**Window cleaning robot with its own spray**

**Who needs it and why**
- People in flats, and small shops, whose outer panes can't be reached safely by hand.
- Robots that only wipe leave dried-on dirt. Ours must scrub.

**What it must do**
- Cling to an upright, wet pane and clean a square metre in 5 minutes or less.
- Carry 50 ml (50 g) of water and spray it ahead of itself.
- Obey its remote from either side of the glass.
- Be lifted and placed with one hand.

**Limits**
- At most 325 x 160 x 70 mm, without lead and rope.
- At most 1.2 kg with lead and rope, tank empty.

**Safety**
- If the mains fails, it stays on the glass for 20 minutes.
- Its rope anchor holds a jerk of 700 N, from a fall of the rope's whole length.
- Its lead takes a 60 N tug without loading the joints inside.
- Battery to IEC 62133-2.

**Must fit**
- Our adapter: 24 V, 3.75 A (90 W), barrel plug 5.5 x 2.1 mm, on a fixed round lead 4 mm thick.
- Our braided safety rope: 4 mm thick, 4.5 m long.

**Surroundings**
- Indoors and outdoors in dry weather. Spray, damp air and dirty water must not reach the electrics.

**Business**
- 50,000 a year.
- Factory cost at most €45 with adapter, for a shelf price of €149.
- We are a contract maker of small appliances. Plastics, rubber, sheet metal, casting, machining, finishing and electronics assembly are in house or with regular suppliers, and motors, cells and hardware come from catalogues.

---

## What a wet, upright pane asks

The heaviest robot allowed is 1.2 kg plus 50 g of water, which weighs 12.3 N. Three cases follow:

- **Holding on:** suction must press the robot on hard enough for friction to carry 12.3 N.
- **Moving:** the drives must swing that weight about whatever grips the glass.
- **Falling:** the rope's anchor takes 700 N.

## Walking and scrubbing with the same parts

| Question | Chosen | Loses | Why |
|---|---|---|---|
| How it moves | Two turning pads that grip in turn | Two rubber belts and a fixed cloth | In 160 mm of width, two 25 mm belts leave 110 mm for a cloth that only wipes |
| Suction | One fan between the pads | A fan on each pad | A second motor, housing and driver work against €45 |
| Disc motor | Lying flat, with a worm | Standing, with spur gears | 28.5 mm to the chamber's top + 38 mm motor + 2.8 mm roof = 69.3 mm, which leaves no height for gears |
| Exhaust | Down through the floor | Out through the grips | Wet air would pass the boards |
| Spray | Wick and ultrasonic mesh | Pump and jet | A pump adds a motor and hoses |

One pad grips while its drive swings the body round it, and the other scrubs. Then they change roles. The cloths are 145 mm across on axes 148 mm apart, so 3 mm separates them and the robot is 293 mm long.

## Suction: 2.5 kPa and one shared chamber

Each cloth ring seals on a land whose inner radius is 64.1 mm. At 2.5 kPa a pad is pressed on with π x 0.0641² x 2,500 = 32 N.

With one pad gripping, the weight alone needs a friction of 12.3/32 = 0.38. The swing's torque, 0.91 N m as worked out below, comes on top. Even if the pad pressed only at its rim, that torque by itself would need 0.91/(32 x 0.069) = 0.41. Wet microfibre must prove that it can carry both, which takes at least (0.38 + 0.41) x π/4 = 0.62 even at an evenly pressed rim, since on one side of it the two pull the same way.

The impeller is 56 mm across. At 23,000 rpm its rim runs at 67 m/s, and 1.2 x 67² = 5.4 kPa, so the fan needs rather less than half of the ideal pressure. Whether it reaches that against the cloths' leaks is still to be measured.

Air passes through the cloth, the wheel's open centre, a collar and the chamber to the fan. Two ducts lead it out through the floor. A foam ring on each wheel, 4 mm thick and squeezed by 1.2 mm, seals against the standing collar.

The fan motor is wound for the battery: (12.4 V - 1.8 A x 0.5 ohm) x 2,000 rpm/V = 23,000 rpm. The fan therefore keeps its speed when the mains fails, until both pads have stopped and grip.

## Disc drives: 1.35 N m from a brushed motor

With the weight midway between the discs, gravity asks 12.3 N x 0.074 m = 0.91 N m of the gripping drive. A brushed 385-size motor gives 14 mN m. A 26:1 worm stage and spur stages of 14:35 and 13:37 make 185:1. At an efficiency of about 0.53 that is roughly 1.35 N m rated, with a current-limited peak near 2.1 N m.

The scrubbing pad's drag reacts on the body too. The controller must always spin that pad the way that props the body up against gravity, even in a downward swing, so that the gripping cloth has less torque to carry. With one disc above the other, gravity has no lever and the drag loads that cloth in full. It then holds only if wet microfibre grips clearly better standing than sliding, which the friction test must also show. If it doesn't, the chamber needs a valve that lowers the scrubbing pad's suction.

At its rated 10,800 rpm the motor turns the disc at 58 rpm, and the pad's edge scrubs at 0.44 m/s. At a sliding friction of 0.62, a pad pressed at its rim drags with 0.62 x 32 x 0.069 = 1.37 N m, just over the rating, so the real drag and the motor's heating must be measured before release; if the motor overheats, that valve is needed too. A 30° swing moves the robot's middle 2 x 74 x sin 15° = 38 mm, so at one swing a second a strip one cloth wide takes 1/(0.038 x 0.145) = 181 s a square metre, before turns and repeat passes.

At peak, the last gear pair carries 2.1/0.0185 = 114 N. Its 13-tooth pinion is therefore glass-filled nylon, against an acetal gear. The shaft runs in a 688 and a 686 bearing, and a 683 takes the worm's thrust both ways.

Brushed motors without encoders serve the cost aim. The inertial sensor measures the swing, and motor current tells when a frame is met.

## Water, and keeping it outside

The tank lies at the waist, with its filler facing the glass between the cloths, so it can be filled with the pads on. A felt wick feeds the mesh. The nozzle leans 25° toward the glass, and its jet lands 36/tan 25° = 77 mm out, about 60 mm beyond the cloths. The main board is varnished, with its sockets and the pressure sensor's port masked.

## Rope, lead and wiring

The rope is tied round a 5 mm steel pin moulded into the chassis. The pin is held for 7.5 mm on each side of a 9 mm slot, so 700 N presses on the ABS with 350/(5 x 7.5) = 9 MPa on average, and with more beside the slot. Ribs carry the pull on to the chamber's wall.

The lead enters above the rope through a grommet, and a screwed clamp behind it takes the tug. Plug-in looms join the main board to motors, battery, atomiser and small boards. No wire crosses a turning joint.

## Pieces at 50,000 a year

This volume pays for moulds, so the plastic and rubber pieces are moulded, with draft on their taller walls.

| Pieces | Material | Process and what it asks |
|---|---|---|
| Chassis, top shell, trim rings, panels, bezel, button, chamber cover, tank and lid, nozzle cover | ABS | Moulded; of these only the shell needs slides, for its grips, and the tank's three slanted holes are drilled |
| Gearbox halves, fan housing, impeller and shroud, middle gear, lead clamp | PA6-GF30 | Moulded; these carry bearings, motors or load |
| Worm wheel, output gear | Acetal | Moulded; the worm wheel's helical teeth are hobbed |
| Worm | Brass C360 | Turned in one chucking |
| Output shaft | Stainless steel 303 | Turned, milled, one seat ground |
| Hub insert | Sintered stainless steel | Pressed to shape, then moulded into the wheel, so that the screw clamps metal |
| Wheel; cloth ring | ABS; PP | Moulded; PP suits the ring's six spring catches |
| Window, lens | PC | Moulded |
| Tank cap; grommet | Silicone; TPE | Moulded |
| Seals, gaskets, pads; wick | Foam; felt | Die cut |
| Button cap | Aluminium 5052-H32 | Blanked and anodised |
| Boards | FR4 | Etched and reflowed; the power socket's posts are then soldered through the board, and the main board is varnished |

Motors, bearings, pins, screws, battery, atomiser, cloths, plug and carabiner are bought.

## Building and opening it

1. Lens, light board and chamber cover go into the chassis, then the fan and both drives as finished units.
2. Tank, battery, main board, lead clamp and looms follow from above; only the tank's two screws come from below.
3. The finished top shell is held by six screws from below.
4. Wheels go on with one M4 screw each, and the pads clip on to them.

For service, the pads unclip by hand, which also uncovers the six shell screws.

## Verdict on each target

| Target | Verdict |
|---|---|
| 325 x 160 x 70 mm | Met: 293 x 145 x 63 mm |
| 1.2 kg | Met: 1,050 g |
| One-hand lift | To be tested with small hands; the grips' lips are 104 mm apart |
| Scrubbing; 5 minutes a square metre | To be tested |
| Clinging to wet glass | To be tested; the cloth's friction decides, above all while one pad carries weight and torque together |
| 50 ml | To be tested; about 51 ml estimated |
| Spray ahead | To be tested; the nozzle is on one side only, so the robot must turn that side forward, and the mist's reach is unproven |
| Remote from both sides | To be tested; one receiver lies behind the top window, one behind the lens underneath |
| 24 V, 90 W, 5.5 x 2.1 plug | Plug met. Current to be tested: 2 x 0.95 + 1.05 = 2.95 A at rated load, but 2 x 1.38 + 1.05 = 3.81 A if both drives reached their own current limit at full voltage, so the controller must limit the two together to 2.5 A, which isn't in the model yet: 2.5 + 1.05 = 3.55 A, which leaves 0.2 A for the boards and the spray |
| 20 minutes without mains | To be tested with a worn pack. At full fan speed a new one gives 0.65 Ah/1.8 A = 22 minutes, before the controller's own draw, but cells worn to 80% miss with 17 minutes. Once both pads grip, the controller must therefore slow the fan to 80%; current and suction fall with the square of speed, which gives 0.8 x 0.65 Ah/(0.8² x 1.8 A) = 27 minutes and asks a friction of only 12.3/(2 x 0.8² x 32) = 0.30 |
| Rope, 700 N | To be tested; 9 MPa on average under the pin |
| Lead, 60 N | To be tested |
| 4 mm rope and lead | Met: 4.3 mm is free behind the rope's pin, and the grommet's bore is 4 mm |
| IEC 62133-2 | To be tested; the pack has protection and a thermistor |
| Water kept from electrics | To be tested |
| €45 | Not costed, so parts, assembly and adapter must be priced before release; moulded gears, brushed motors, one fan and no encoders serve it |

These weak spots stay open:

- The worm's 7.7° lead angle does not lock itself. The motor bridge must brake the gripping disc, which may creep. The creep under 0.91 N m must be measured; if the body sags, the worm needs a smaller lead angle. On the battery both pads stand still and grip, so the body can't swing.
- A leak at one pad lowers the suction at both. When the pressure sensor notices, the controller must stop both pads so that both grip; the friction test sets the limit.
- No stop button cuts the fan at once, since that would drop the robot. A long press switches it off; the buyer has still to say whether that will do.

Still open:

- The slower fan on the battery holds up release, until a worn pack has kept the robot on wet glass for 20 minutes.
- So do the pads' new spin rule and leak response, until both have worked on wet glass.

design.py (build123d, millimetres) builds the pieces and their assembly, and ends with product, the parts list, where each made piece names the folder of its shop programs. Its other words: bodies: what moves as one, the first standing still; joins: how the copies of a body hold; joints: a tree, each at 0 in the pose drawn; holds_by: the pair that keeps a setting, or hand, or load; stops: copies that meet at the end of a range; couples: gears, screws, belts and cables; followers: pushed along until they touch; cables: drawn only; order: each copy with the way it comes from, and how far; show: about six seconds of the product at work; yearly: how many are made in a year; spec: the ratings, loads, sizes and flows of such a product; drives: what moves each axis; tools: tool points with their payload. Part 1 of 3:

FILE: design.py
"""Twin-disc window cleaning robot with spray."""

import math
from functools import cache

from build123d import *


# ---- Main sizes. The glass is z = 0 and the button end is +x; pieces are drawn at their height over the glass.
DISC_X, HEIGHT = 74, 63
WALL, THIN, DRAFT = 2, 1.6, 1
PRESS_FIT, SEAT_FIT = 0.04, 0.08  # interference of axles and plugs, and of bearings, in moulded seats; axles and bearings are also captive
BOSS_D, PILOT_D, CLEAR_D, PILOT_DEPTH = 5.8, 2.3, 3.2, 8.6  # for 2.9 tapping screws
SMALL_BOSS_D, SMALL_PILOT_D, SMALL_CLEAR_D, SMALL_DEPTH = 4.6, 1.7, 2.5, 5.5  # for 2.2 x 6.5 tapping screws


def polar(r, angle, centre=(0, 0)):
    return centre[0] + r * math.cos(math.radians(angle)), centre[1] + r * math.sin(math.radians(angle))


def opposite(places):
    """The places, and their twins half a turn round the robot's middle."""
    return [*places, *((-x, -y) for x, y in places)]


def at_discs(places):
    """Places round the button disc's axis, and their twins at the cord disc."""
    return opposite([(DISC_X + x, y) for x, y in places])


ORIGIN = [(0, 0)]
DISCS = at_discs(ORIGIN)

# ---- Top shell
LOBE_R, WAIST_R = 70, 720  # two lobes, joined by hollow arcs
WAIST_CENTRE = math.sqrt((WAIST_R + LOBE_R) ** 2 - DISC_X**2)
WAIST_Y, WAIST_TURN = WAIST_CENTRE - WAIST_R, math.degrees(math.atan(DISC_X / WAIST_CENTRE))
FLAT_R, CROWN_R, SHOULDER_R = 41, 66, 8.5
SEAM_Z, SHELL_WALL, SHELL_DRAFT = 35, 2.8, 1.5
LIP_T, LIP_H, LIP_PLAY = 0.95, 1.5, 0.25
CREST = [(10, 13), (22, 27.5), (38, 42), (55, 50.8), (74, 53.5), (95, 48.8), (111, 37), (122, 19), (125.5, 0), (121.5, -20), (111, -36.5)]  # half of the S between the flutes
FLUTE_R, FLUTE_DEPTH, FLUTE_PITCH = 11, 1, 9.8
FLUTES = [(0.5, -212, 190, (45, 35)), (1.5, -44, 56, (40, 42))]  # pitches beside the crest; start and end along it; run-outs
GRIP_X, GRIP_Y, GRIP_W, GRIP_R = 9, 52, 47, 8
GRIP_Z, GRIP_LEAN, GRIP_FLARE, GRIP_BLEND = 49, 14, 7, 5
SLOT_COUNT, SLOT_PITCH, SLOT_W, SLOT_H, SLOT_Z = 8, 4.3, 2.6, 3.6, 57.1  # vents under each grip's lip
NOTCH_X, NOTCH_W = -129, 13.4
RING_R, PANEL_R = 40.5, 38.6
RING_PLAY = 0.4  # on each side of a ring; a jig centres it for gluing
PANEL_T, RING_Z, LEDGE_Z, LAND_R, OPENING_R, KEY_W = 1.8, 60, 58.2, 37, 34.5, 4
PANEL_Z = HEIGHT - PANEL_T
SHELL_SCREWS = [*at_discs([polar(60, 83), polar(60, -25)]), *opposite([(43, -57.5)])]
TUBE_Z, TUBE_D, TUBE_BORE = 46, 9.4, 6.4

# ---- Button and window, about the button disc's axis
BUTTON_D, BEZEL_D = 13.6, 18
DROP_HEAD, DROP_TAIL = (23.7, 7.3), (15.6, 4.4)  # place and radius of the teardrop's two ends
CAP_T, BUTTON_FLANGE_Z, BOARD_T, BUTTON_BOARD_Z = 0.5, 60, 1.6, 54.8
SWITCH_H, SWITCH_TRAVEL, BUTTON_GAP = 1.5, 0.25, 0.35  # the gap keeps the switch open at any tolerance
BUTTON_TRAVEL, STEM_Z = BUTTON_GAP + SWITCH_TRAVEL, BUTTON_BOARD_Z + BOARD_T + SWITCH_H + BUTTON_GAP
BUTTON_SPRING = (16.4, 9.4, 3)  # foam ring that holds the button up: outside, bore, free height
BUTTON_BOARD = (-23, 30, 15)  # from x, to x, half width
BUTTON_SCREWS, BUTTON_PADS_X = [(-13.5, 0), (11, 11.5), (11, -11.5)], -20

# ---- Chassis and air chamber
FLOOR_Z, DECK_Z, CHASSIS_WALL, CHASSIS_DRAFT, CHASSIS_EDGE_R = 17.4, 20, 2.2, 3, 5
CHAMBER_R, CHAMBER_NECK, CHAMBER_Z = 36, 21, 25.3  # the middle of its wall
COLLAR_R, COLLAR_W, COLLAR_Z = 31, 1.7, 11.1
GASKET_T, GASKET_W = 1.5, 4
COVER_Z, COVER_TOP, LUG_Z = 26.3, 28.5, 29.7
COVER_SCREWS, COVER_PINS, PIN_D = at_discs([polar(41.5, 82)]), [(28, 32.5), (-26, -34)], 2.5  # the pins locate the cover and the fan
NIPPLE, NIPPLE_D, NIPPLE_Z = (-45.5, -11), 3, 35
EYE_X, EYE_Z, EYE_W = -137.4, 24, 9  # the rope's pin, and the slot that it spans
ROPE_PIN_D, ROPE_PIN_L, ROPE_PIN_WALL = 5, 24, 3  # ISO 2338, moulded in
RIB_T, RIB_H, RIB_WAYS = 1.3, 4.4, {1: (-110, -85, -60, -35, -10), -1: (-110, -85, -60, -35, 35, 60, 85, 110)}  # floor ribs, by disc and angle from outboard
LEAD_D = 4
LEAD_Z, TONGUE_W, TONGUE_X = 53, 6.6, (-130.6, -126.4)
CLAMP_X, CLAMP_Y, CLAMP_T, LEAD_SQUEEZE, TOWER_W = -121.6, 4.9, 2, 0.7, 8.4
CLAMP_SCREWS, CLAMP_Z = [(CLAMP_X, CLAMP_Y), (CLAMP_X, -CLAMP_Y)], LEAD_Z + LEAD_D / 2 - LEAD_SQUEEZE
TOWER_Z = CLAMP_Z - SMALL_DEPTH

# ---- Fan
IMPELLER_R, EYE_R, BLADES, BLADE_T = 28, 12, 9, 1.1
SHROUD_Z, BLADE_Z, BACK_Z, PLATE_T = 29.3, 30.5, 36.5, 1.2
VOLUTE_R, VOLUTE_SHIFT, VOLUTE_Z, DOME_R, DOME_Z = 35, 5, 38.7, 18.7, 41.5
DUCT_BEND, OUTLET_X, OUTLET_Y, OUTLET_CHAMFER = (-12, -23), (13, 35.5), (-36.4, -24.8), (10, 7.7)  # the near exhaust duct, and its way down through the chassis
NOSE_Z, FAN_SHAFT_Z, BALANCE_RING = 30.2, 32, (16, 17.2, 2)  # the ring's bore, outside radius and height
FAN_SCREWS, FAN_EAR_T, EYE_GAP = opposite([(35.6, 26.5), (-41, 28)]), 1.4, 0.5
FAN_MOTOR_D, FAN_MOTOR_H, FAN_SHAFT_D, FAN_PILOT_D, FAN_PCD = 35, 15, 4, 10, 19  # cased blower motor, four M3 holes
FAN_MOTOR_Z, FAN_MOTOR_SCREWS = DOME_Z + WALL, [polar(FAN_PCD / 2, a) for a in range(45, 360, 90)]
COOLING_D, COOLING_HOLES = 3, [polar(13.5, a) for a in range(0, 360, 90)]  # the impeller's back draws air from the shell through the motor

# ---- Disc drive, about its output axis; x points outboard
WORM_M, WORM_D, WORM_L, WORM_TIP, WORM_WHEEL_TEETH = 0.8, 6, 12, 0.5, 26  # normal module; one start, right hand
FIRST_M, FIRST_TEETH = 0.8, (14, 35)
SECOND_M, SECOND_TEETH = 1, (13, 37)
SHIFT, BACKLASH, PRESSURE_ANGLE = 0.3, 0.14, 20  # the first two in modules
WORM_ANGLE = math.degrees(math.asin(WORM_M / WORM_D))  # the worm's lead angle and its wheel's helix
WORM_WHEEL_M = WORM_M / math.cos(math.radians(WORM_ANGLE))
WORM_LEAD, WORM_PLAY = math.pi * WORM_WHEEL_M, 0.1  # the play opens the centres
MOTOR_X, MOTOR_Y, MOTOR_Z, WORM_X = 10, -36, 43, 20
MOTOR_D, MOTOR_L, MOTOR_PILOT_D, MOTOR_SHAFT_D, MOTOR_HOLES, MOTOR_WALL, MOTOR_WALL_W = 27.7, 38, 10, 2.3, 16, 2.4, 24.4  # 385-size can
MOTOR_SHAFT_L, WORM_BORE_DEPTH = 18.5, 9.5
MOTOR_RELIEF = 0.4  # the gearbox's drafted walls stand back from the motor's flat seat
WORM_BEARING, WORM_BEARING_X, THRUST_PLAY = (3, 7, 3), 35.2, 0.1  # 683: bore, outside, width; it takes the worm's thrust both ways
CLIP_BORE, CLIP_D, CLIP_T, CLIP_GROOVE, JOURNAL_END = 1.9, 4.5, 0.5, 0.55, 1.5  # DIN 6799 1.9
PEDESTAL_W, PEDESTAL_T, FORK_T, FORK_GAP = 10.4, 4, 2, 5.2
WORM_AXLE = (WORM_X + WORM_L / 2, MOTOR_Y + (WORM_D + WORM_WHEEL_M * WORM_WHEEL_TEETH) / 2 + WORM_PLAY)
FIRST_SPAN, SECOND_SPAN, AXLE_SPAN = FIRST_M * sum(FIRST_TEETH) / 2, SECOND_M * sum(SECOND_TEETH) / 2, math.hypot(*WORM_AXLE)
MIDDLE_AXLE = polar(SECOND_SPAN, math.degrees(math.atan2(*WORM_AXLE[::-1]) + math.acos((SECOND_SPAN**2 + AXLE_SPAN**2 - FIRST_SPAN**2) / (2 * SECOND_SPAN * AXLE_SPAN))))
AXLES, AXLE_D, AXLE_L, AXLE_Z, AXLE_PLAY = [WORM_AXLE, MIDDLE_AXLE], 4, 20, 30.3, 0.2
GEAR_Z, GEAR_STEP, GEAR_TOP, WORM_WHEEL_FACE = 33.2, 38, 46, 6
BOX_Z, BOX_FLOOR, BOX_SPLIT, BOX_CEILING, BOX_R, BOX_MIDDLE_R = 29.2, 31, 38, 50.7, 20, 15.8
BOX_EARS, EAR_T, EAR_H, LUG_T = [polar(26, 80), polar(26, 200), (47.5, -16)], 2.6, 5, 2.2
BOX_SIDE, BOX_END, LUG_REACH, LUG_WAYS = MOTOR_Y - 10.9, MIDDLE_AXLE[0] + BOX_MIDDLE_R, 4.8, (140, 70, 0)
BOX_LUGS = [polar(r + LUG_REACH, way, centre) for way, (r, centre) in zip(LUG_WAYS, ((BOX_R, (0, 0)), (BOX_MIDDLE_R, MIDDLE_AXLE), (0, (BOX_END, -40))))]
LOWER_BEARING, UPPER_BEARING, BEARING_W = (8, 16, 25), (6, 13, 46.5), 5  # 688 and 686: bore, outside, height
BEARING_BOSS_D, BEARING_BOSS_Z = 20, 23.4
SHAFT_D, SHAFT_Z, SHAFT_SHOULDER, GEAR_FLATS, HUB_FLATS, HUB_PLAY, HUB_TOP = 10, 10.5, 38.5, 7.5, 6, 0.1, 22.5
SHAFT_THREAD, SHAFT_DRILL = 10, 13  # M4
SHAFT_TIGHT, SHAFT_SLIP, SHAFT_FLOAT, ABUTMENT_D = 0.005, 0.02, 0.3, 7.4  # k5 in the lower bearing; it slides in the upper one, up to a step

# ---- Wheel, ring and cloth
CLOTH_D, CLOTH_T = 145, 3
HEM_R, RIM_Z, RIDGES, RING_RIBS, RING_BORE_R, LAND_W = 58, 9.5, 72, 24, 43, 5  # the land seals on the cloth
RIM_R = CLOTH_D / 2 - CLOTH_T
WHEEL_R, WHEEL_Z, WHEEL_T, WHEEL_TOP, SPOKES, HUB_D, THROAT_R = 48, 6.5, 1.8, 13.8, 12, 17.4, 28
INSERT_FLATS, INSERT_Z, INSERT_TOP, INSERT_PLAY, HUB_MOUTH_D = 12, SHAFT_Z - WALL, 21, 0.08, 9.4  # the steel hexagon in the hub
CATCHES, CATCH_W, CATCH_T, CATCH_LEAN, CATCH_TOP, BARB = 6, 10, 1.25, 4, 16.4, 0.85
FUNNELS, FUNNEL_Z, FUNNEL_R, FUNNEL_PLAY = 12, 11, 50, 0.2  # pointed teeth all round the wheel lead each catch into a slot
RAMP_OUT = 65  # from the axis: the ring goes on with 25 N, and a straight pull of 90 N or 25 N at its rim takes it off
BARB_Z = WHEEL_TOP - 0.07
SEAL_T, SEAL_R = 4, (29.7, 35)  # soft foam under a slip film; the collar squeezes it by 30 %

# ---- Tank and nozzle, on the far side
TANK_X, TANK_Y, TANK_TOP, TANK_WALL = (-34, 74), (38.5, 62.5), 45.7, 1.5  # 50 ml
TANK_DOME, TANK_DOME_H = (22, 70.5, 42, 59), 8  # the lid rises beside the grip
TANK_SCREWS, FILLER, FILLER_D, FILLER_Z = [(-26, 50), (50, 52)], (0, 46), 9, 16
NOZZLE_AT, NOZZLE_TILT = (0, 57.2, 36), 25  # the tank's leaning wall behind the atomiser; the jet meets the glass 60 beyond the cloths
NOZZLE_W, NOZZLE_H, NOZZLE_R, NOZZLE_SCREW_X, BAY_W, BAY_Y, PORT_D = 33, 19, 6, 12, 36.2, 52.8, 6.5
CUP_D, CUP_FLOOR = 6.8, 1.8  # cups in the cover that sink its screws' heads
VENT_D, CAP_BEAD = 0.4, 0.5
MESH_D, MESH_T, WASHER_D, WASHER_BORE, WASHER_T, WASHER_SQUEEZE = 15.8, 0.6, 16, 9, 2, 0.6
MESH_Z = WASHER_T - WASHER_SQUEEZE
SEAT_DEPTH, LEADS_ANGLE, LEADS_W = 2 * MESH_Z + MESH_T, 135, 3.6  # the gap for the atomiser's joints and leads
WICK_W, WICK_T, WICK_REACH, WICK_PRESS, WICK_PRELOAD = 5, 4, 12, 0.3, 1  # its stem is squeezed between the mesh and a rib of the lid

# ---- Battery and boards
BATTERY, BATTERY_R, BATTERY_ANGLE, BATTERY_Z, PAD_T = (21, 55, 30), 50, 42, 21, 3
MAIN_BOARD_Z = 34
MAIN_BOARD = [(36, -38.5), (-18, -38.5), (-34, -30), (-84, -30), (-87, -23.5), (-127, -23.5), (-127, -35), (-120, -47), (-111, -54.5), (-98, -61), (-88, -61), (-88, -52.5), (-74.5, -52.5), (-74.5, -62), (36, -62)]
MAIN_SCREWS = [(24, -57.5), (-25, -57.5), (-66, -57.5), (-116, -44)]
SENSOR, SENSOR_H = (-45.5, -36), 8
LIGHT, LENS, LIGHT_BOARD, LIGHT_BOARD_Z, LIGHT_SCREW_X, LIGHT_PADS_Y = (0, -50), (16, 7), (34, 18), 24.6, 13, 6
HEADERS = {"VH": (3.96, 3.9, 8.5, 9.4, 1.8), "XH": (2.5, 4.9, 5.8, 7, 1.5), "PH": (2, 3.9, 4.5, 6, 1.1)}  # JST: pitch, length beyond the pins, width, height, wire
SOCKETS = {"Power": ("VH", 2, -115, -29.5), "Battery": ("XH", 4, -98, -28), "Cord motor": ("XH", 2, -59, -34.5), "Spray": ("PH", 2, -70, -34), "Fan": ("XH", 3, -13.5, -43),
           "Button": ("PH", 6, 4, -42.5), "Button motor": ("XH", 2, 19, -43), "Light": ("PH", 5, 30, -42.5)}

PLUG_AT, PLUG_ANGLE, PLUG_D, PLUG_L, PLUG_TAIL, BARREL_L = (-153, -26), -80, 12, 44, 17, 8
PLUG_GRIPS, PLUG_GRIP_PITCH, BARREL_RINGS = 7, 2.2, 4
BARREL_D, BARREL_BORE = 5.5, 2.1  # the standard DC barrel
ROPE_D, HANK_AT, HANK_ANGLE, HANK_L, HANK_R = 4, (-181.5, -22), 92, 116, 12.5
CARABINER_AT, CARABINER_ANGLE, CARABINER_ROD, CARABINER_ENDS, CARABINER_SPAN = (-200.5, 35), 101.5, 4.4, (8, 12.5), 34
GATE_D, GATE_COLLAR_D, GATE_COLLAR_L, GATE_PIN_AT, RIVET_D = 5, 5.6, 2.5, 3, 2
GATE_SWING = 39  # inward, until it meets the spine


# ---- Features that all mouldings share
def cone(x, y, d, z0, z1, draft=DRAFT):
    """A round boss or core pin, d across at z0, that narrows toward z1."""
    foot, h = Plane((x, y, z0), x_dir=(0.6, 0.8, 0), z_dir=(0, 0, z1 - z0)), abs(z1 - z0)
    return Solid.make_cone(d / 2, d / 2 - h * math.tan(math.radians(draft)), h, foot) if draft else Solid.make_cylinder(d / 2, h, foot)


def posts(places, d, z0, z1, draft=DRAFT, mode=Mode.ADD):
    add([cone(x, y, d, z0, z1, draft) for x, y in places], mode=mode)


def holes(places, d, z0, z1, draft=0):
    posts(places, d, z0, z1, draft, Mode.SUBTRACT)


def pilots(places, d, z0, z1):
    """Cored holes for tapping screws, d across near their middle."""
    holes(places, d + 0.08, z0, z1, 0.55)


def lead_in(places, d, z, way):
    """A 0.3 chamfer at the mouth of holes that run from z up (1) or down (-1)."""
    holes(places, d + 0.6, z, z + 0.3 * way, 45)


def prism(sketch, z0, z1, draft=DRAFT, mode=Mode.ADD):
    """Extrudes a plan from z0 to z1; it narrows toward z1."""
    foot = Plane((0, 0, z0), z_dir=(0, 0, z1 - z0))
    solids = [Solid.extrude(face, (0, 0, z1 - z0)) for face in sketch.moved(Location((0, 0, z0))).faces()]
    add([s.draft(s.faces().filter_by(lambda f: abs(f.normal_at().Z) < 0.5), foot, draft) if draft else s for s in solids], mode=mode)


def turned(points, mode=Mode.ADD, corner=0, rounded=()):
    """Revolves a section of (radius, height) points about Z; the points numbered in rounded get a radius."""
    with BuildSketch(Plane.XZ) as section:
        Polygon(*points, align=None)
        if rounded:
            fillet([section.vertices().sort_by_distance(points[k])[0] for k in rounded], corner)
    return revolve(section.sketch.faces(), Axis.Z, mode=mode)


def rectangle(x0, x1, y0, y1, r=0):
    with BuildSketch() as plan:
        with Locations(((x0 + x1) / 2, (y0 + y1) / 2)):
            Rectangle(abs(x1 - x0), abs(y1 - y0))
        if r:
            fillet(plan.vertices(), r)
    return plan.sketch


def oval(length, width):
    with BuildSketch() as plan:
        SlotOverall(length, width)
    return plan.sketch


def links(pairs, width):
    """Round-ended bars between pairs of points."""
    with BuildSketch() as plan:
        for a, b in pairs:
            with Locations(Location(((a[0] + b[0]) / 2, (a[1] + b[1]) / 2), math.degrees(math.atan2(b[1] - a[1], b[0] - a[0])))):
                SlotCenterToCenter(math.dist(a, b), width)
    return plan.sketch


def spokes(count, r0, r1, width, across=(0,)):
    with BuildSketch() as plan:
        with PolarLocations((r0 + r1) / 2, count):
            with Locations(*[(0, y) for y in across]):
                Rectangle(r1 - r0, width)
    return plan.sketch


def flatted(d, flats):
    with BuildSketch() as plan:
        Circle(d / 2)
        Rectangle(d + 2, flats, mode=Mode.INTERSECT)
    return plan.sketch


def both(solid):
    return [solid, solid.rotate(Axis.Z, 180)]


def nozzle_plane(height=0):
    """A sketch plane over the tank's leaning wall, centred on the nozzle; it faces outward and toward the glass."""
    return Plane(NOZZLE_AT, x_dir=(1, 0, 0), z_dir=(0, *polar(1, -NOZZLE_TILT))).offset(height)


# ---- The body's outside
def outline(r):
    """The body's plan, for lobes of radius r."""
    x, y = polar(r, 90 + WAIST_TURN, (DISC_X, 0))
    with BuildSketch() as plan:
        with BuildLine():
            for s in (1, -1):
                ThreePointArc((s * x, -s * y), (s * (DISC_X + r), 0), (s * x, s * y))
                ThreePointArc((s * x, s * y), (0, s * (WAIST_Y - LOBE_R + r)), (-s * x, s * y))
        make_face()
    return plan.sketch


def crown(x, y):
    """The height of the top, before the flutes are cut."""
    between = abs(x) < DISC_X * (1 - abs(y) / WAIST_CENTRE)
    r = WAIST_R + LOBE_R - math.hypot(x, WAIST_CENTRE - abs(y)) if between else math.hypot(abs(x) - DISC_X, y)
    return HEIGHT - CROWN_R + math.sqrt(CROWN_R**2 - max(r - FLAT_R, 0) ** 2)


@cache
def shell_body(wall=0):
    """The top shell as a solid, or the room inside a wall: flat top, crown, shoulder and side, run all round the outline."""
    r, z, lean = LOBE_R - wall, SEAM_Z - bool(wall), math.tan(math.radians(SHELL_DRAFT))
    with BuildSketch() as section:
        with Locations((FLAT_R, HEIGHT - CROWN_R)):
            Circle(CROWN_R - wall)
        Polygon((FLAT_R, z), (r + (SEAM_Z - z) * lean, z), (r - (HEIGHT + 1 - SEAM_Z) * lean, HEIGHT + 1), (FLAT_R, HEIGHT + 1), align=None, mode=Mode.INTERSECT)
        fillet(section.vertices().sort_by_distance((LOBE_R, HEIGHT))[0], SHOULDER_R - wall)
    with BuildPart() as body:
        prism(outline(FLAT_R), z, HEIGHT - wall, 0)
        for s in (1, -1):
            edge = Plane((s * DISC_X, 0, 0), x_dir=(*polar(s, 90 + WAIST_TURN), 0), z_dir=(*polar(s, WAIST_TURN), 0)) * section.sketch
            revolve(edge.faces(), Axis((s * DISC_X, 0, 0), (0, 0, -1)), 180 + 2 * WAIST_TURN)
            revolve(edge.faces(), Axis((0, s * WAIST_CENTRE, 0), (0, 0, -1)), 2 * WAIST_TURN)
    return body.part


def flute(pitches, start, end, run_out):
    """The cutter of one flute: an arc lofted along the crest, which lifts out of the top at both ends."""
    crest = Edge.make_spline([Vector(-x, -y) for x, y in CREST[::-1]] + [Vector(0, 0)] + [Vector(x, y) for x, y in CREST])
    count, half, lift, up, sections = round((end - start) / 10), FLUTE_PITCH * 0.56, 0.15, Vector(0, 0, 3), []
    rise = FLUTE_R - math.sqrt(FLUTE_R**2 - half**2)
    for k in range(count + 1):
        s = start + (end - start) * k / count
        at, across = crest.position_at(0.5 + s / crest.length), crest.tangent_at(0.5 + s / crest.length).rotate(Axis.Z, 90)
        depth = (FLUTE_DEPTH + lift) * math.sin(min((s - start) / run_out[0], (end - s) / run_out[1], 1) * math.pi / 2) - lift
        a, b, c = [(p := at + across * (pitches * FLUTE_PITCH + w)) + Vector(0, 0, crown(p.X, p.Y) - depth + rise * bool(w)) for w in (-half, 0, half)]
        sections.append(Wire([Edge.make_three_point_arc(a, b, c), Edge.make_line(c, c + up), Edge.make_line(c + up, a + up), Edge.make_line(a + up, a)]))
    return Solid.make_loft(sections)


def grip_plan(grow=0, reach=30):
    """A grip in plan, from its back wall at y = 0 outward."""
    with BuildSketch() as plan:
        Trapezoid(GRIP_W + 2 * grow + 2 * reach * math.tan(math.radians(GRIP_FLARE)), reach, 90 - GRIP_FLARE, align=(Align.CENTER, Align.MAX))
        fillet(plan.vertices().group_by(Axis.Y)[-1], GRIP_R + grow)
    return plan.sketch


def grip_scoop(reach=30):
    """The near grip with its vents: its back wall leans over as a finger hold, and its floor falls outward."""
    lean, lip = math.radians(GRIP_LEAN), crown(GRIP_X, GRIP_Y)
    deep = (lip - GRIP_Z) * math.cos(lean) - (WAIST_Y - GRIP_Y) * math.sin(lean)
    with BuildPart() as recess:
        prism(grip_plan(0, reach), -deep, reach, 0)
        fillet(recess.edges().group_by(Axis.Z)[0].sort_by(Axis.Y)[1:], GRIP_BLEND)
    with BuildPart() as scoop:
        add(Pos(GRIP_X, -GRIP_Y, lip) * Rot(GRIP_LEAN, 0, 0) * recess.part)
        with BuildSketch(Plane((GRIP_X, -GRIP_Y - 5, SLOT_Z), x_dir=(1, 0, 0), z_dir=(0, 1, 0))):
            with GridLocations(SLOT_PITCH, 1, SLOT_COUNT, 1):
                RectangleRounded(SLOT_W + 0.2, SLOT_H + 0.2, 0.9)
        extrude(amount=9.5, taper=DRAFT)
    return scoop.part


def grip_backing(wall=WALL):
    """The wall behind and under the near grip."""
    floor = Plane((0, -WAIST_Y, GRIP_Z - wall), z_dir=(0, *polar(1, 90 + GRIP_LEAN)))
    with BuildPart() as backing:
        prism(Pos(GRIP_X, wall + 1.2 - GRIP_Y) * grip_plan(wall + 0.3), HEIGHT, GRIP_Z - 10)
        split(bisect_by=floor)
        fillet(backing.faces().sort_by(Axis.Z)[0].edges().sort_by(Axis.Y)[1:], GRIP_BLEND + wall / 2)
    return backing.part


def notch_plan(grow=0):
    return Pos(NOTCH_X + grow - 20, 0) * oval(40, NOTCH_W + 2 * grow)


def lead_slot():
    """The slot in the notch's back wall, which the chassis's tongue closes under the grommet."""
    half = TONGUE_W / 2 + 0.2
    with BuildPart() as slot:
        with BuildSketch(Plane.YZ.offset(TONGUE_X[0] - 1)):
            Polygon((-half - 0.8, SEAM_Z - 2), (half + 0.8, SEAM_Z - 2), (half, LEAD_Z), (-half, LEAD_Z), align=None)
            with Locations((0, LEAD_Z)):
                Circle(half)
        extrude(amount=7)
    return slot.part


def nozzle_plan(grow=0):
    return rectangle(-NOZZLE_W / 2 - grow, NOZZLE_W / 2 + grow, -NOZZLE_H / 2 - grow, NOZZLE_H / 2 + grow, NOZZLE_R + grow)


def nozzle_window():
    with BuildPart() as window:
        extrude(nozzle_plane() * nozzle_plan(0.4), 22)
    return window.part


def battery_place():
    return Location(polar(BATTERY_R, BATTERY_ANGLE, (DISC_X, 0)), BATTERY_ANGLE)


def make_top_shell():
    with BuildPart() as room:
        add(shell_body(SHELL_WALL))
        prism(outline(LOBE_R - CHASSIS_WALL + LIP_T + LIP_PLAY), SEAM_Z - 1, SEAM_Z + LIP_H + LIP_PLAY)
        add(both(grip_backing()), mode=Mode.SUBTRACT)
        prism(notch_plan(WALL + 0.6), HEIGHT, SEAM_Z - 2, 0.7, Mode.SUBTRACT)
        holes(DISCS, 2 * (RING_R + RING_PLAY + WALL), HEIGHT, LEDGE_Z, 3)
        holes(SHELL_SCREWS, BOSS_D + 0.3, HEIGHT, TUBE_Z, 0.6)
        # Two ribs press the battery's pad
        for y in (-14, 14):
            prism(battery_place() * rectangle(-7, 9, y - 0.7, y + 0.7), HEIGHT, BATTERY_Z + BATTERY[2] + PAD_T - 1, 0.6, Mode.SUBTRACT)
    with BuildPart() as shell:
        add(shell_body())
        for sizes in FLUTES:
            add(both(flute(*sizes)), mode=Mode.SUBTRACT)
        add(room.part, mode=Mode.SUBTRACT)
        add(both(grip_scoop()), mode=Mode.SUBTRACT)
        prism(notch_plan(0.15), HEIGHT, SEAM_Z - 1, 0.7, Mode.SUBTRACT)
        add([lead_slot(), nozzle_window()], mode=Mode.SUBTRACT)
        # Seats of the trim rings and panels
        holes(DISCS, 2 * (RING_R + RING_PLAY), HEIGHT, RING_Z)
        posts(DISCS, 2 * LAND_R, RING_Z, PANEL_Z)
        holes(DISCS, 2 * OPENING_R, LEDGE_Z, PANEL_Z)
        for key in both(rectangle(DISC_X - OPENING_R - 1.2, DISC_X - OPENING_R + 1, -KEY_W / 2, KEY_W / 2)):
            prism(key, LEDGE_Z, PANEL_Z, 0, Mode.SUBTRACT)
        pilots(SHELL_SCREWS, PILOT_D, TUBE_Z, crown(*SHELL_SCREWS[0]) - SHELL_WALL + 0.3)
    return shell.part


def make_trim_ring():
    with BuildPart() as ring:
        turned([(LAND_R + RING_PLAY, RING_Z), (RING_R, RING_Z), (RING_R, HEIGHT), (PANEL_R + RING_PLAY, HEIGHT), (PANEL_R + RING_PLAY, PANEL_Z - 0.2), (LAND_R + RING_PLAY, PANEL_Z - 0.2)])
    return ring.part


def make_cord_panel():
    skirt = OPENING_R - 0.15
    with BuildPart() as panel:
        turned([(0, PANEL_Z), (skirt - 1.1, PANEL_Z), (skirt - 1.1, RING_Z - 0.8), (skirt, RING_Z - 0.8), (skirt, PANEL_Z), (PANEL_R, PANEL_Z), (PANEL_R, HEIGHT), (0, HEIGHT)])
        prism(rectangle(-skirt - 1.1, -skirt + 0.5, 0.15 - KEY_W / 2, KEY_W / 2 - 0.15), PANEL_Z, RING_Z - 0.8, 0)
    return panel.part


def teardrop(grow=0):
    (head_x, head_r), (tail_x, tail_r) = DROP_HEAD, DROP_TAIL
    side = 90 + math.degrees(math.asin((head_r - tail_r) / (head_x - tail_x)))
    with BuildSketch() as plan:
        with BuildLine():
            head = ThreePointArc(*[polar(head_r + grow, a, (head_x, 0)) for a in (-side, 0, side)])
            tail = ThreePointArc(*[polar(tail_r + grow, a, (tail_x, 0)) for a in (side, 180, -side)])
            Line(head @ 1, tail @ 0)
            Line(tail @ 1, head @ 0)
        make_face()
    return plan.sketch


def make_button_panel():
    with BuildPart() as panel:
        add(make_cord_panel())
        holes(ORIGIN, BEZEL_D + 0.2, PANEL_Z, HEIGHT)
        prism(teardrop(0.1), PANEL_Z, HEIGHT, 0, Mode.SUBTRACT)
        posts(BUTTON_SCREWS, SMALL_BOSS_D, PANEL_Z, BUTTON_BOARD_Z + BOARD_T)
        pilots(BUTTON_SCREWS, SMALL_PILOT_D, BUTTON_BOARD_Z + BOARD_T, BUTTON_BOARD_Z + BOARD_T + SMALL_DEPTH)
    return panel.part


def make_window():
    with BuildPart() as window:
        prism(teardrop(), PANEL_Z, HEIGHT, 0)
        prism(teardrop(0.9), PANEL_Z, PANEL_Z - 1, 0)
        prism(teardrop(-1.2), PANEL_Z - 1, HEIGHT - 1.5, 3, Mode.SUBTRACT)
    return window.part


def make_bezel():
    r, bore, skirt = BEZEL_D / 2, BUTTON_D / 2 + 0.15, BUTTON_FLANGE_Z - 1.6
    with BuildPart() as bezel:
        turned([(bore, HEIGHT), (bore + 0.05, BUTTON_FLANGE_Z), (bore + 1.55, BUTTON_FLANGE_Z), (bore + 1.6, skirt), (r + 0.9, skirt), (r + 0.85, PANEL_Z), (r + 0.03, PANEL_Z), (r, HEIGHT)])
    return bezel.part


def make_button():
    r, top, foot = BUTTON_D / 2, HEIGHT - CAP_T, BUTTON_FLANGE_Z - 1
    with BuildPart() as button:
        turned([(0, STEM_Z), (1.2, STEM_Z), (1.3, top - 1.4), (r - 1.2, top - 1.4), (r - 1.1, foot), (r + 1.1, foot), (r + 1.1, BUTTON_FLANGE_Z), (r, BUTTON_FLANGE_Z), (r, top), (0, top)])
    return button.part


def make_button_spring():
    outside, bore, height = BUTTON_SPRING
    return flat_ring(outside, bore, BUTTON_BOARD_Z + BOARD_T, height)


def make_button_cap():
    with BuildPart() as cap:
        posts(ORIGIN, BUTTON_D, HEIGHT - CAP_T, HEIGHT, 0)
    return cap.part


# ---- Chassis and air chamber
def chassis_body(wall=0):
    """The chassis as a solid, or the room inside a wall."""
    with BuildPart() as body:
        prism(outline(LOBE_R - wall), SEAM_Z, FLOOR_Z + (DECK_Z - FLOOR_Z) * wall / CHASSIS_WALL, CHASSIS_DRAFT)
        fillet(body.edges().group_by(Axis.Z)[0], CHASSIS_EDGE_R - wall)
    return body.part


def chamber_plan(grow=0):
    with BuildSketch() as plan:
        with Locations(*DISCS):
            Circle(CHAMBER_R + grow)
        Rectangle(2 * DISC_X, 2 * (CHAMBER_NECK + grow))
        fillet(plan.vertices().filter_by(lambda v: abs(v.X) < DISC_X and abs(v.Y) > 1), 5 - grow)
    return plan.sketch


def rope_slot():
    """The slot in the chassis's end; it is narrowest at the rope's pin."""
    with BuildPart() as slot:
        for z in (FLOOR_Z - 1, LEAD_Z):
            prism(rectangle(EYE_X - 10, TONGUE_X[0], -EYE_W / 2, EYE_W / 2, 2), EYE_Z, z, -0.6)
    return slot.part


def rope_pin_place():
    return Plane((EYE_X, -ROPE_PIN_L / 2, EYE_Z), x_dir=(0.6, 0, 0.8), z_dir=(0, 1, 0)).location


def make_rope_pin():
    return make_pin(ROPE_PIN_D, ROPE_PIN_L, 0.5)


def outlet_plan(grow=0):
    """The near exhaust outlet."""
    (x0, x1), (y0, y1) = OUTLET_X, OUTLET_Y
    with BuildSketch() as plan:
        Polygon((x0, y0), (x1, y0), (x1, y1), (x0 + OUTLET_CHAMFER[0], y1), (x0, y1 - OUTLET_CHAMFER[1]), align=None)
        fillet(plan.vertices(), 2)
        if grow:
            offset(amount=grow)
    return plan.sketch


def tower_hollow(grow=0):
    """The core of the clamp's tower, which reaches into the tongue."""
    with BuildSketch() as plan:
        add(links([CLAMP_SCREWS], TOWER_W - 2 * THIN + 2 * grow))
        add(rectangle(TONGUE_X[0] + WALL - grow, CLAMP_X, -THIN - grow, THIN + grow))
    return plan.sketch


SHARED_SCREWS = [*FAN_SCREWS, *at_discs(BOX_EARS[2:])]  # these pass through the cover into the chassis
LIGHT_SCREWS = [(LIGHT[0] + s * LIGHT_SCREW_X, LIGHT[1]) for s in (1, -1)]


def make_chassis():
    across, along = BATTERY[0] / 2 + 0.5, BATTERY[1] / 2 + 0.5
    with BuildPart() as ribs:
        for s, ways in RIB_WAYS.items():
            for way in ways:
                prism(Location((s * DISC_X, 0), 90 - 90 * s + way) * rectangle(CHAMBER_R, LOBE_R + 5, -RIB_T / 2, RIB_T / 2), DECK_Z - 1, DECK_Z + RIB_H, 0.6)
        # The rope's pull goes from its pin's bosses, by two ribs and by the clamp's tower and its gussets, to the chamber's wall
        reach = ROPE_PIN_D / 2 + ROPE_PIN_WALL
        with BuildPart() as boss:
            prism(rectangle(EYE_X - 10, EYE_X + reach, -ROPE_PIN_L / 2 - WALL, ROPE_PIN_L / 2 + WALL), DECK_Z - 1, EYE_Z + reach)
            fillet(boss.edges().filter_by(Axis.Y).group_by(Axis.Z)[-1].sort_by(Axis.X)[-1], reach - 1)
        for s in (1, -1):
            prism(rectangle(EYE_X, CLAMP_X, s * (EYE_W / 2 + 0.4), s * (EYE_W / 2 + 2.8)), DECK_Z - 1, SEAM_Z - 1, 0.6)
            prism(rectangle(EYE_X + reach - 1, 2 - DISC_X - CHAMBER_R, s * (ROPE_PIN_L / 2 - 0.6), s * (ROPE_PIN_L / 2 + 1.6)), DECK_Z - 1, DECK_Z + RIB_H, 0.6)
        with BuildPart() as gussets:
            for y in (-CLAMP_Y, 0, CLAMP_Y):
                prism(rectangle(CLAMP_X, -DISC_X - CHAMBER_R, y - WALL / 2, y + WALL / 2), DECK_Z - 1, BOX_Z - 0.6, 0.6)
            split(bisect_by=Plane((-DISC_X - CHAMBER_R - 1.6, 0, DECK_Z + RIB_H - 0.6), z_dir=(0.6, 0, 0.8)), keep=Keep.BOTTOM)
        # The battery's cradle
        for s in (1, -1):
            prism(battery_place() * rectangle(-across - 1.6, 7, s * along, s * (along + 1.7)), DECK_Z - 1, SEAM_Z + 3, 0.6)
            prism(battery_place() * rectangle(-across - 1.6, -across, s * 20, s * (along + 1)), DECK_Z - 1, SEAM_Z + 3, 0.6)
            prism(battery_place() * rectangle(-across + 1, across - 1, s * 14 - 0.7, s * 14 + 0.7), DECK_Z - 1, BATTERY_Z, 0)
            prism(battery_place() * rectangle(across, 20, s * 10 - 0.8, s * 10 + 0.8), DECK_Z - 1, SEAM_Z - 1, 0.6)
    with BuildPart() as chassis:
        add(chassis_body())
        prism(outline(LOBE_R - CHASSIS_WALL + LIP_T), SEAM_Z, SEAM_Z + LIP_H, 0)
        add(chassis_body(CHASSIS_WALL), mode=Mode.SUBTRACT)
        prism(outline(LOBE_R - CHASSIS_WALL), SEAM_Z, SEAM_Z + LIP_H, 0, Mode.SUBTRACT)
        add(ribs.part & (chassis_body(1) + Pos(0, 0, 8) * chassis_body(1.5)))
        # Air chamber, and the collars that reach down to the wheels
        prism(chamber_plan(WALL / 2), DECK_Z, CHAMBER_Z)
        prism(chamber_plan(0.1 - WALL / 2), CHAMBER_Z, DECK_Z, mode=Mode.SUBTRACT)
        posts(DISCS, 2 * (COLLAR_R + COLLAR_W), FLOOR_Z, COLLAR_Z)
        holes(DISCS, 2 * COLLAR_R, COLLAR_Z, DECK_Z, DRAFT)
        # Cord end: the tongue under the grommet, and the slot with the pin that the rope is tied round
        prism(rectangle(-DISC_X - LOBE_R + 1.6, TONGUE_X[0] + WALL, -NOTCH_W / 2 - 0.8, NOTCH_W / 2 + 0.8, 1), DECK_Z + 1.5, SEAM_Z, 0.6)
        prism(rectangle(EYE_X - 2, TONGUE_X[0] + WALL, -NOTCH_W / 2 - 0.8, NOTCH_W / 2 + 0.8, 1), DECK_Z - 1, DECK_Z + 1.5, 0)
        prism(rectangle(TONGUE_X[0] - 0.3, TONGUE_X[1] + 0.3, -TONGUE_W / 2 - 0.5, TONGUE_W / 2 + 0.5), DECK_Z - 1, LEAD_Z - 1.5, 0.8)
        prism(rectangle(EYE_X - 10, EYE_X, -NOTCH_W / 2 - 3, NOTCH_W / 2 + 3), SEAM_Z, SEAM_Z + LIP_H, 0, Mode.SUBTRACT)
        add([rope_slot(), rope_pin_place() * make_rope_pin(), nozzle_window(), Solid.make_cylinder(TONGUE_W / 2, 8, Plane.YZ.offset(TONGUE_X[0] - 1)).translate((0, 0, LEAD_Z))], mode=Mode.SUBTRACT)
        # A hollow tower behind the tongue carries the lead's saddle and the two bosses of its clamp
        prism(links([CLAMP_SCREWS], TOWER_W), DECK_Z, TOWER_Z, 0.6)
        prism(rectangle(TONGUE_X[1] - 1.5, CLAMP_X, 0.1 - TONGUE_W / 2, TONGUE_W / 2 - 0.1), DECK_Z, TOWER_Z - 0.5, 0.6)
        prism(tower_hollow(), FLOOR_Z, TOWER_Z - WALL, 0.6, Mode.SUBTRACT)
        prism(rectangle(CLAMP_X - 1, CLAMP_X + 1, -CLAMP_Y, CLAMP_Y), TOWER_Z, LEAD_Z - LEAD_D / 2)
        posts(CLAMP_SCREWS, SMALL_BOSS_D + 0.2, TOWER_Z, CLAMP_Z)
        pilots(CLAMP_SCREWS, SMALL_PILOT_D, CLAMP_Z, TOWER_Z)
        # Screw tubes for the shell
        posts(SHELL_SCREWS, TUBE_D, DECK_Z - 0.5, TUBE_Z, 0.6)
        holes(SHELL_SCREWS, TUBE_BORE, FLOOR_Z, TUBE_Z - WALL, 0.6)
        holes(SHELL_SCREWS, CLEAR_D, TUBE_Z - WALL, TUBE_Z)
        # Bosses for cover, fan, drives and boards
        posts(COVER_SCREWS + SHARED_SCREWS, BOSS_D + 0.2, DECK_Z, COVER_Z)
        pilots(COVER_SCREWS + SHARED_SCREWS, PILOT_D, COVER_Z, DECK_Z - 0.6)
        posts(COVER_PINS, PIN_D + 1.4, DECK_Z, COVER_Z)
        posts(COVER_PINS, PIN_D, COVER_Z, COVER_TOP + FAN_EAR_T + 0.4, 0.55)
        posts(MAIN_SCREWS, SMALL_BOSS_D + 0.4, DECK_Z, MAIN_BOARD_Z, 0.7)
        pilots(MAIN_SCREWS, SMALL_PILOT_D, MAIN_BOARD_Z, DECK_Z + 2)
        posts(LIGHT_SCREWS, SMALL_BOSS_D, DECK_Z, LIGHT_BOARD_Z)
        pilots(LIGHT_SCREWS, SMALL_PILOT_D, LIGHT_BOARD_Z, LIGHT_BOARD_Z - SMALL_DEPTH)
        # Openings in the floor
        prism(Pos(LIGHT) * oval(LENS[0] + 0.2, LENS[1] + 0.2), FLOOR_Z, DECK_Z, 0, Mode.SUBTRACT)
        holes([FILLER], FILLER_D + 2 * TANK_WALL + 0.6, FLOOR_Z, DECK_Z)
        holes(TANK_SCREWS, CLEAR_D, FLOOR_Z, DECK_Z)
        for outlet in both(outlet_plan(THIN + 0.3)):
            prism(outlet, FLOOR_Z, DECK_Z, 0, Mode.SUBTRACT)
    return chassis.part


def make_chamber_gasket():
    with BuildPart() as gasket:
        prism(chamber_plan(GASKET_W / 2), COVER_Z - GASKET_T, COVER_Z, 0)
        prism(chamber_plan(-GASKET_W / 2), COVER_Z - GASKET_T, COVER_Z, 0, Mode.SUBTRACT)
    return gasket.part


def pin_holes(z0, z1):
    """A hole and a slot for the chassis's two pins."""
    way = math.degrees(math.atan2(COVER_PINS[0][1] - COVER_PINS[1][1], COVER_PINS[0][0] - COVER_PINS[1][0]))
    holes(COVER_PINS[:1], PIN_D + 0.12, z0, z1)
    prism(Location(COVER_PINS[1], way) * oval(PIN_D + 1, PIN_D + 0.12), z0, z1, 0, Mode.SUBTRACT)


def make_chamber_cover():
    lugs = [*((p, (p[0], math.copysign(CHAMBER_NECK, p[1]))) for p in COVER_SCREWS + FAN_SCREWS + COVER_PINS), *zip(at_discs(BOX_EARS[2:]), DISCS)]
    with BuildSketch() as plan:
        add([chamber_plan(GASKET_W / 2), fan_plan(WALL), links(lugs, 8.4)])
    with BuildPart() as cover:
        prism(plan.sketch, COVER_Z, COVER_TOP, 0)
        posts(COVER_SCREWS, 6.8, COVER_TOP, LUG_Z, 0)
        holes(COVER_SCREWS + SHARED_SCREWS, CLEAR_D, COVER_Z, LUG_Z)
        pin_holes(COVER_Z, COVER_TOP)
        # Two spouts take the wet exhaust down through the chassis
        for outside, bore in zip(both(outlet_plan(THIN)), both(outlet_plan())):
            prism(outside, COVER_Z, FLOOR_Z, 0.7)
            prism(bore, COVER_TOP, FLOOR_Z, 0.7, Mode.SUBTRACT)
        # The drives' bosses hang into the chamber, so that their holes are blind
        posts(at_discs(BOX_EARS[:2]), BOSS_D + 0.2, COVER_Z, COVER_TOP - PILOT_DEPTH - 1.2)
        pilots(at_discs(BOX_EARS[:2]), PILOT_D, COVER_TOP, COVER_TOP - PILOT_DEPTH)
        holes(DISCS, BEARING_BOSS_D + 0.2, COVER_Z, COVER_TOP)
        lead_in(DISCS, BEARING_BOSS_D + 0.2, COVER_TOP, -1)
        holes(ORIGIN, 2 * (EYE_R + PLATE_T + EYE_GAP), COVER_Z, COVER_TOP)
        # Nipple for the pressure tube
        posts([NIPPLE], NIPPLE_D + 0.2, COVER_TOP, NIPPLE_Z)
        holes([NIPPLE], 1.3, COVER_Z, NIPPLE_Z, 0.55)
    return cover.part


def flat_ring(outer, inner, z, thickness):
    with BuildPart() as ring:
        posts(ORIGIN, outer, z, z + thickness, 0)
        holes(ORIGIN, inner, z, z + thickness)
    return ring.part


def make_drive_gasket():
    return flat_ring(BEARING_BOSS_D + 10, BEARING_BOSS_D + 0.4, COVER_TOP, 1)


def make_light_lens():
    with BuildPart() as lens:
        prism(oval(*LENS), DECK_Z, FLOOR_Z, 0)
        prism(oval(LENS[0] + 3, LENS[1] + 3), DECK_Z, DECK_Z + 1, 0)
        prism(oval(LENS[0] - 2.6, LENS[1] - 2.6), DECK_Z + 1, FLOOR_Z + 1.4, 3, Mode.SUBTRACT)
    return lens.part


# ---- Fan. It turns clockwise, seen from the top.
def blade_plan(grow=0):
    with BuildSketch() as plan:
        with PolarLocations(0, BLADES):
            SlotArc(Edge.make_three_point_arc(polar(EYE_R + 1.6, 0), polar(20, 32), polar(IMPELLER_R - 1.4, 56)), BLADE_T + 2 * grow)
    return plan.sketch


def make_impeller():
    """The shaft stops on the floor of its bore. Once welded and pressed on, it is balanced to G6.3 by trimming the ring on its back."""
    back, (inner, outer, rise) = BACK_Z + PLATE_T, BALANCE_RING
    with BuildPart() as impeller:
        turned([(0, NOSE_Z), (2.4, NOSE_Z), (3.6, FAN_SHAFT_Z), (4.1, BACK_Z - 1), (5.5, BACK_Z), (IMPELLER_R, BACK_Z), (IMPELLER_R, back), (outer, back), (outer - 0.05, back + rise),
                (inner + 0.05, back + rise), (inner, back), (4.1, back), (4, DOME_Z - 1), (0, DOME_Z - 1)])
        prism(blade_plan(), BACK_Z, BLADE_Z - 0.3, 0.6)
        holes(ORIGIN, FAN_SHAFT_D - 0.08, FAN_SHAFT_Z, DOME_Z - 1)
        lead_in(ORIGIN, FAN_SHAFT_D - 0.08, DOME_Z - 1, -1)
    return impeller.part


def make_impeller_shroud():
    with BuildPart() as shroud:
        turned([(EYE_R, COVER_Z), (EYE_R + PLATE_T, COVER_Z), (EYE_R + PLATE_T, SHROUD_Z), (IMPELLER_R, SHROUD_Z), (IMPELLER_R, BLADE_Z), (EYE_R, BLADE_Z)], corner=0.8, rounded=[5])
        prism(blade_plan(), BLADE_Z - 0.3, BLADE_Z, 0, Mode.SUBTRACT)  # grooves that locate the blades for welding
    return shroud.part


def volute_plan(grow=0):
    """The far half of the twin volute."""
    with BuildSketch() as plan:
        with Locations((VOLUTE_SHIFT, 0)):
            Circle(VOLUTE_R + grow)
        split(bisect_by=Plane.XZ, keep=Keep.BOTTOM)
    return plan.sketch


def duct_plan(grow=0):
    """The duct from that half's mouth, round the outside of the near half, to the outlet."""
    mouth, (x0, x1), y = VOLUTE_R + VOLUTE_SHIFT, OUTLET_X, OUTLET_Y[0]
    with BuildSketch() as plan:
        Polygon((x0, 0), (x0, y), (x1, y), (x1, DUCT_BEND[1]), (mouth, DUCT_BEND[0]), (mouth, 0), align=None)
        fillet(plan.vertices().filter_by(lambda v: v.Y < -1), 2)
        if grow:
            offset(amount=grow, kind=Kind.INTERSECTION)
            split(bisect_by=Plane.XZ)
    return plan.sketch


def fan_plan(grow):
    with BuildSketch() as plan:
        add([*both(volute_plan(grow)), *both(duct_plan(grow))])
    return plan.sketch


def make_fan_housing():
    ears = [*((p, (0, 0)) for p in FAN_SCREWS + COVER_PINS), *zip(COVER_PINS, FAN_SCREWS[::2])]
    with BuildSketch() as room:
        add(both(duct_plan()))
        add(both(volute_plan(THIN)), mode=Mode.SUBTRACT)
        add(both(volute_plan()))
    with BuildPart() as housing:
        prism(fan_plan(THIN), COVER_TOP, VOLUTE_Z + THIN)
        prism(links(ears, 7), COVER_TOP, COVER_TOP + FAN_EAR_T, 0)
        posts(ORIGIN, 2 * (DOME_R + WALL), VOLUTE_Z, FAN_MOTOR_Z)
        prism(room.sketch, COVER_TOP, VOLUTE_Z, mode=Mode.SUBTRACT)
        holes(ORIGIN, 2 * DOME_R, VOLUTE_Z, DOME_Z, 3)
        holes(ORIGIN, FAN_PILOT_D + 0.1, DOME_Z, FAN_MOTOR_Z)
        lead_in(ORIGIN, FAN_PILOT_D + 0.1, FAN_MOTOR_Z, -1)
        holes(FAN_MOTOR_SCREWS, 3.3, DOME_Z, FAN_MOTOR_Z)
        holes(COOLING_HOLES, COOLING_D, DOME_Z, FAN_MOTOR_Z)
        holes(FAN_SCREWS, CLEAR_D, COVER_TOP, COVER_TOP + FAN_EAR_T)
        pin_holes(COVER_TOP, COVER_TOP + FAN_EAR_T)
    return housing.part


def make_fan_stator():
    """Its case, which hides all that turns but the shaft, with six wound teeth."""
    z, r, bore, top = FAN_MOTOR_Z, FAN_MOTOR_D / 2, FAN_SHAFT_D / 2 + 0.05, FAN_MOTOR_Z + FAN_MOTOR_H
    with BuildPart() as stator:
        turned([(bore, DOME_Z + 0.2), (FAN_PILOT_D / 2, DOME_Z + 0.2), (FAN_PILOT_D / 2, z), (r, z), (r, top), (0, top), (0, top - 0.6), (bore, top - 0.6), (bore, top - 2.6), (4.5, top - 2.6),
                (4.5, top - 1), (r - 2.4, top - 1), (r - 2.4, z + 3.6), (bore, z + 3.6)], corner=1, rounded=[4])
        prism(spokes(6, 6.4, r - 2, 3), z + 5.5, z + 11.5, 0)
        prism(spokes(6, 8.5, 13.5, 6), z + 4.6, z + 12.4, 0)  # coils
        holes(FAN_MOTOR_SCREWS, 3, z, z + 3.6)
        holes(COOLING_HOLES, COOLING_D, z, z + 3.6)
        holes(COOLING_HOLES, COOLING_D, top - 1, top)
    return stator.part


def make_fan_rotor():
    z, r, top = FAN_MOTOR_Z, FAN_SHAFT_D / 2, FAN_MOTOR_Z + FAN_MOTOR_H
    with BuildPart() as rotor:
        turned([(0, FAN_SHAFT_Z), (r - 0.3, FAN_SHAFT_Z), (r, FAN_SHAFT_Z + 0.3), (r, z + 3.8), (6, z + 3.8), (6, top - 2.8), (r, top - 2.8), (r, top - 0.8), (0, top - 0.8)])
    return rotor.part

# ---- Disc drive
def gear_plan(module, teeth, shift=0):
    """An involute wheel with a tooth on +x; each flank is drawn as the arc through three points of its involute."""
    angle, pitch = math.radians(PRESSURE_ANGLE), module * teeth / 2
    base, tip, root = pitch * math.cos(angle), pitch + module * (1 + shift), pitch - module * (1.25 - shift)
    involute = lambda a: math.tan(a) - a
    half = lambda r: math.degrees((math.pi / 2 + 2 * shift * math.tan(angle) - BACKLASH) / teeth + involute(angle) - involute(math.acos(min(base / r, 1))))
    foot, step = max(base, root), 360 / teeth
    with BuildSketch() as plan:
        with BuildLine():
            for a in (k * step for k in range(teeth)):
                for side in (-1, 1):
                    ThreePointArc(*[polar(r, a + side * half(r)) for r in (foot, 0.55 * foot + 0.45 * tip, tip)])
                Line(polar(tip, a - half(tip)), polar(tip, a + half(tip)))
                ThreePointArc(polar(foot, a + half(foot)), polar(root - 0.05 * module * (foot == root), a + step / 2), polar(foot, a + step - half(foot)))
        make_face()
    return plan.sketch


def make_worm_wheel():
    """A right-hand helical wheel over a straight pinion."""
    wheel_z = GEAR_TOP - WORM_WHEEL_FACE
    twist = math.degrees(WORM_WHEEL_FACE * math.tan(math.radians(WORM_ANGLE)) / (WORM_WHEEL_M * WORM_WHEEL_TEETH / 2))
    foot = Pos(0, 0, wheel_z) * Rot(0, 0, -twist / 2) * gear_plan(WORM_WHEEL_M, WORM_WHEEL_TEETH)
    with BuildPart() as wheel:
        add(Solid.extrude_linear_with_rotation(foot.face(), (0, 0, wheel_z), (0, 0, WORM_WHEEL_FACE), twist))
        prism(gear_plan(FIRST_M, FIRST_TEETH[0], SHIFT), GEAR_Z, wheel_z, 0)
        turned([(3.6, GEAR_TOP), (3.8, wheel_z + 2), (7.2, wheel_z + 2), (7.4, GEAR_TOP)], Mode.SUBTRACT)
        posts(ORIGIN, 7, GEAR_TOP, GEAR_TOP + 0.2, 0)
        holes(ORIGIN, AXLE_D + AXLE_PLAY, GEAR_Z, GEAR_TOP + 0.2)
    return wheel.part


def make_middle_gear():
    with BuildPart() as gear:
        prism(gear_plan(FIRST_M, FIRST_TEETH[1], -SHIFT), GEAR_Z, GEAR_STEP, 0)
        prism(gear_plan(SECOND_M, SECOND_TEETH[0], SHIFT), GEAR_STEP, GEAR_TOP, 0)
        turned([(3.7, GEAR_Z), (10.6, GEAR_Z), (10.4, GEAR_STEP - 2), (3.9, GEAR_STEP - 2)], Mode.SUBTRACT)
        posts(ORIGIN, 7, GEAR_Z, GEAR_TOP + 0.2, 0)
        holes(ORIGIN, AXLE_D + AXLE_PLAY, GEAR_Z, GEAR_TOP + 0.2)
    return gear.part


def make_output_gear():
    middle = (SHAFT_SHOULDER + GEAR_TOP) / 2
    with BuildPart() as gear:
        prism(gear_plan(SECOND_M, SECOND_TEETH[1], -SHIFT), SHAFT_SHOULDER, GEAR_TOP, 0)
        for face, web in ((SHAFT_SHOULDER, middle - 1.3), (GEAR_TOP, middle + 1.3)):
            turned([(7.3, face), (14.3, face), (14.1, web), (7.5, web)], Mode.SUBTRACT)
        prism(flatted(SHAFT_D - 0.08, GEAR_FLATS - 0.08), SHAFT_SHOULDER, GEAR_TOP, 0, Mode.SUBTRACT)
        prism(flatted(SHAFT_D + 0.6, GEAR_FLATS + 0.6), SHAFT_SHOULDER, SHAFT_SHOULDER + 0.4, 45, Mode.SUBTRACT)
    return gear.part


def shaft_profile():
    """The shaft's turned outline (radius, height), from the wheel's end up."""
    (lower, _, lower_z), (upper, _, upper_z), edge = LOWER_BEARING, UPPER_BEARING, 0.4
    hub, tight, slip, step, top = (lower - HUB_PLAY) / 2, (lower + SHAFT_TIGHT) / 2, (upper - SHAFT_SLIP) / 2, upper_z - SHAFT_FLOAT, upper_z + BEARING_W - SHAFT_FLOAT
    return [(hub - edge, SHAFT_Z), (hub, SHAFT_Z + edge), (hub, lower_z - 1), (tight, lower_z - 0.5), (tight, lower_z + BEARING_W), (SHAFT_D / 2, lower_z + BEARING_W),
            (SHAFT_D / 2, step - 2 * edge), (SHAFT_D / 2 - edge, step - edge), (ABUTMENT_D / 2, step - edge), (ABUTMENT_D / 2, step), (slip, step), (slip, top - edge), (slip - edge, top)]


def make_output_shaft():
    profile = shaft_profile()
    with BuildPart() as shaft:
        turned([(0, SHAFT_Z), *profile, (0, profile[-1][1])])
        for s in (1, -1):
            prism(rectangle(-6, 6, s * GEAR_FLATS / 2, s * 6), SHAFT_SHOULDER, GEAR_TOP + 1, 0, Mode.SUBTRACT)
            prism(rectangle(-6, 6, s * (HUB_FLATS - HUB_PLAY) / 2, s * 6), SHAFT_Z, HUB_TOP + 0.5, 0, Mode.SUBTRACT)
        turned([(0, SHAFT_Z), (2, SHAFT_Z), (2, SHAFT_Z + SHAFT_THREAD), (1.65, SHAFT_Z + SHAFT_THREAD), (1.65, SHAFT_Z + SHAFT_DRILL), (0, SHAFT_Z + SHAFT_DRILL + 0.6)], Mode.SUBTRACT)
    return shaft.part


WORM_TOP_R, WORM_ROOT_R, WORM_BORE = WORM_D / 2 + WORM_M, WORM_D / 2 - 1.25 * WORM_M, MOTOR_SHAFT_D - 0.05
CLIP_X = WORM_BEARING_X + WORM_BEARING[2] + THRUST_PLAY


def journal_profile():
    """The worm's outline (radius, length) beyond its thread: neck, journal, the clip's groove and the end."""
    neck, r, shoulder, groove = WORM_ROOT_R - 0.05, (WORM_BEARING[0] - SHAFT_SLIP / 2) / 2, WORM_BEARING_X - WORM_X, CLIP_X - WORM_X
    return [(neck, WORM_L), (neck, shoulder), (r, shoulder), (r, groove), (CLIP_BORE / 2, groove), (CLIP_BORE / 2, groove + CLIP_GROOVE), (r, groove + CLIP_GROOVE),
            (r, groove + JOURNAL_END - 0.3), (r - 0.3, groove + JOURNAL_END)]


def make_worm():
    """Along Z from 0; the groove's middle passes +x at whole leads."""
    r, journal = WORM_TOP_R + 0.2, journal_profile()
    mouth = WORM_TIP / 2 + (r - WORM_ROOT_R) * math.tan(math.radians(PRESSURE_ANGLE))
    with BuildSketch(Plane.XZ) as section:
        Polygon((WORM_ROOT_R, -WORM_TIP / 2), (r, -mouth), (r, mouth), (WORM_ROOT_R, WORM_TIP / 2), align=None)
    groove = Solid.sweep(section.sketch.face(), Wire([Edge.make_helix(WORM_LEAD, WORM_LEAD, WORM_D / 2)]), is_frenet=True)
    with BuildPart() as worm:
        posts(ORIGIN, 2 * WORM_TOP_R, 0, WORM_L, 0)
        for k in range(-1, math.ceil(WORM_L / WORM_LEAD) + 1):
            add(groove.translate((0, 0, k * WORM_LEAD)), mode=Mode.SUBTRACT)
        turned([(0, WORM_L), *journal, (0, journal[-1][1])])
        turned([(0, 0), (WORM_BORE / 2, 0), (WORM_BORE / 2, WORM_BORE_DEPTH), (0, WORM_BORE_DEPTH + 0.4)], Mode.SUBTRACT)
        lead_in(ORIGIN, WORM_BORE, 0, 1)
    return worm.part


def make_worm_clip():
    """It opens toward -y."""
    with BuildPart() as clip:
        add(flat_ring(CLIP_D, CLIP_BORE, 0, CLIP_T))
        prism(rectangle(-0.8, 0.8, -CLIP_D, 0), 0, CLIP_T, 0, Mode.SUBTRACT)
    return clip.part
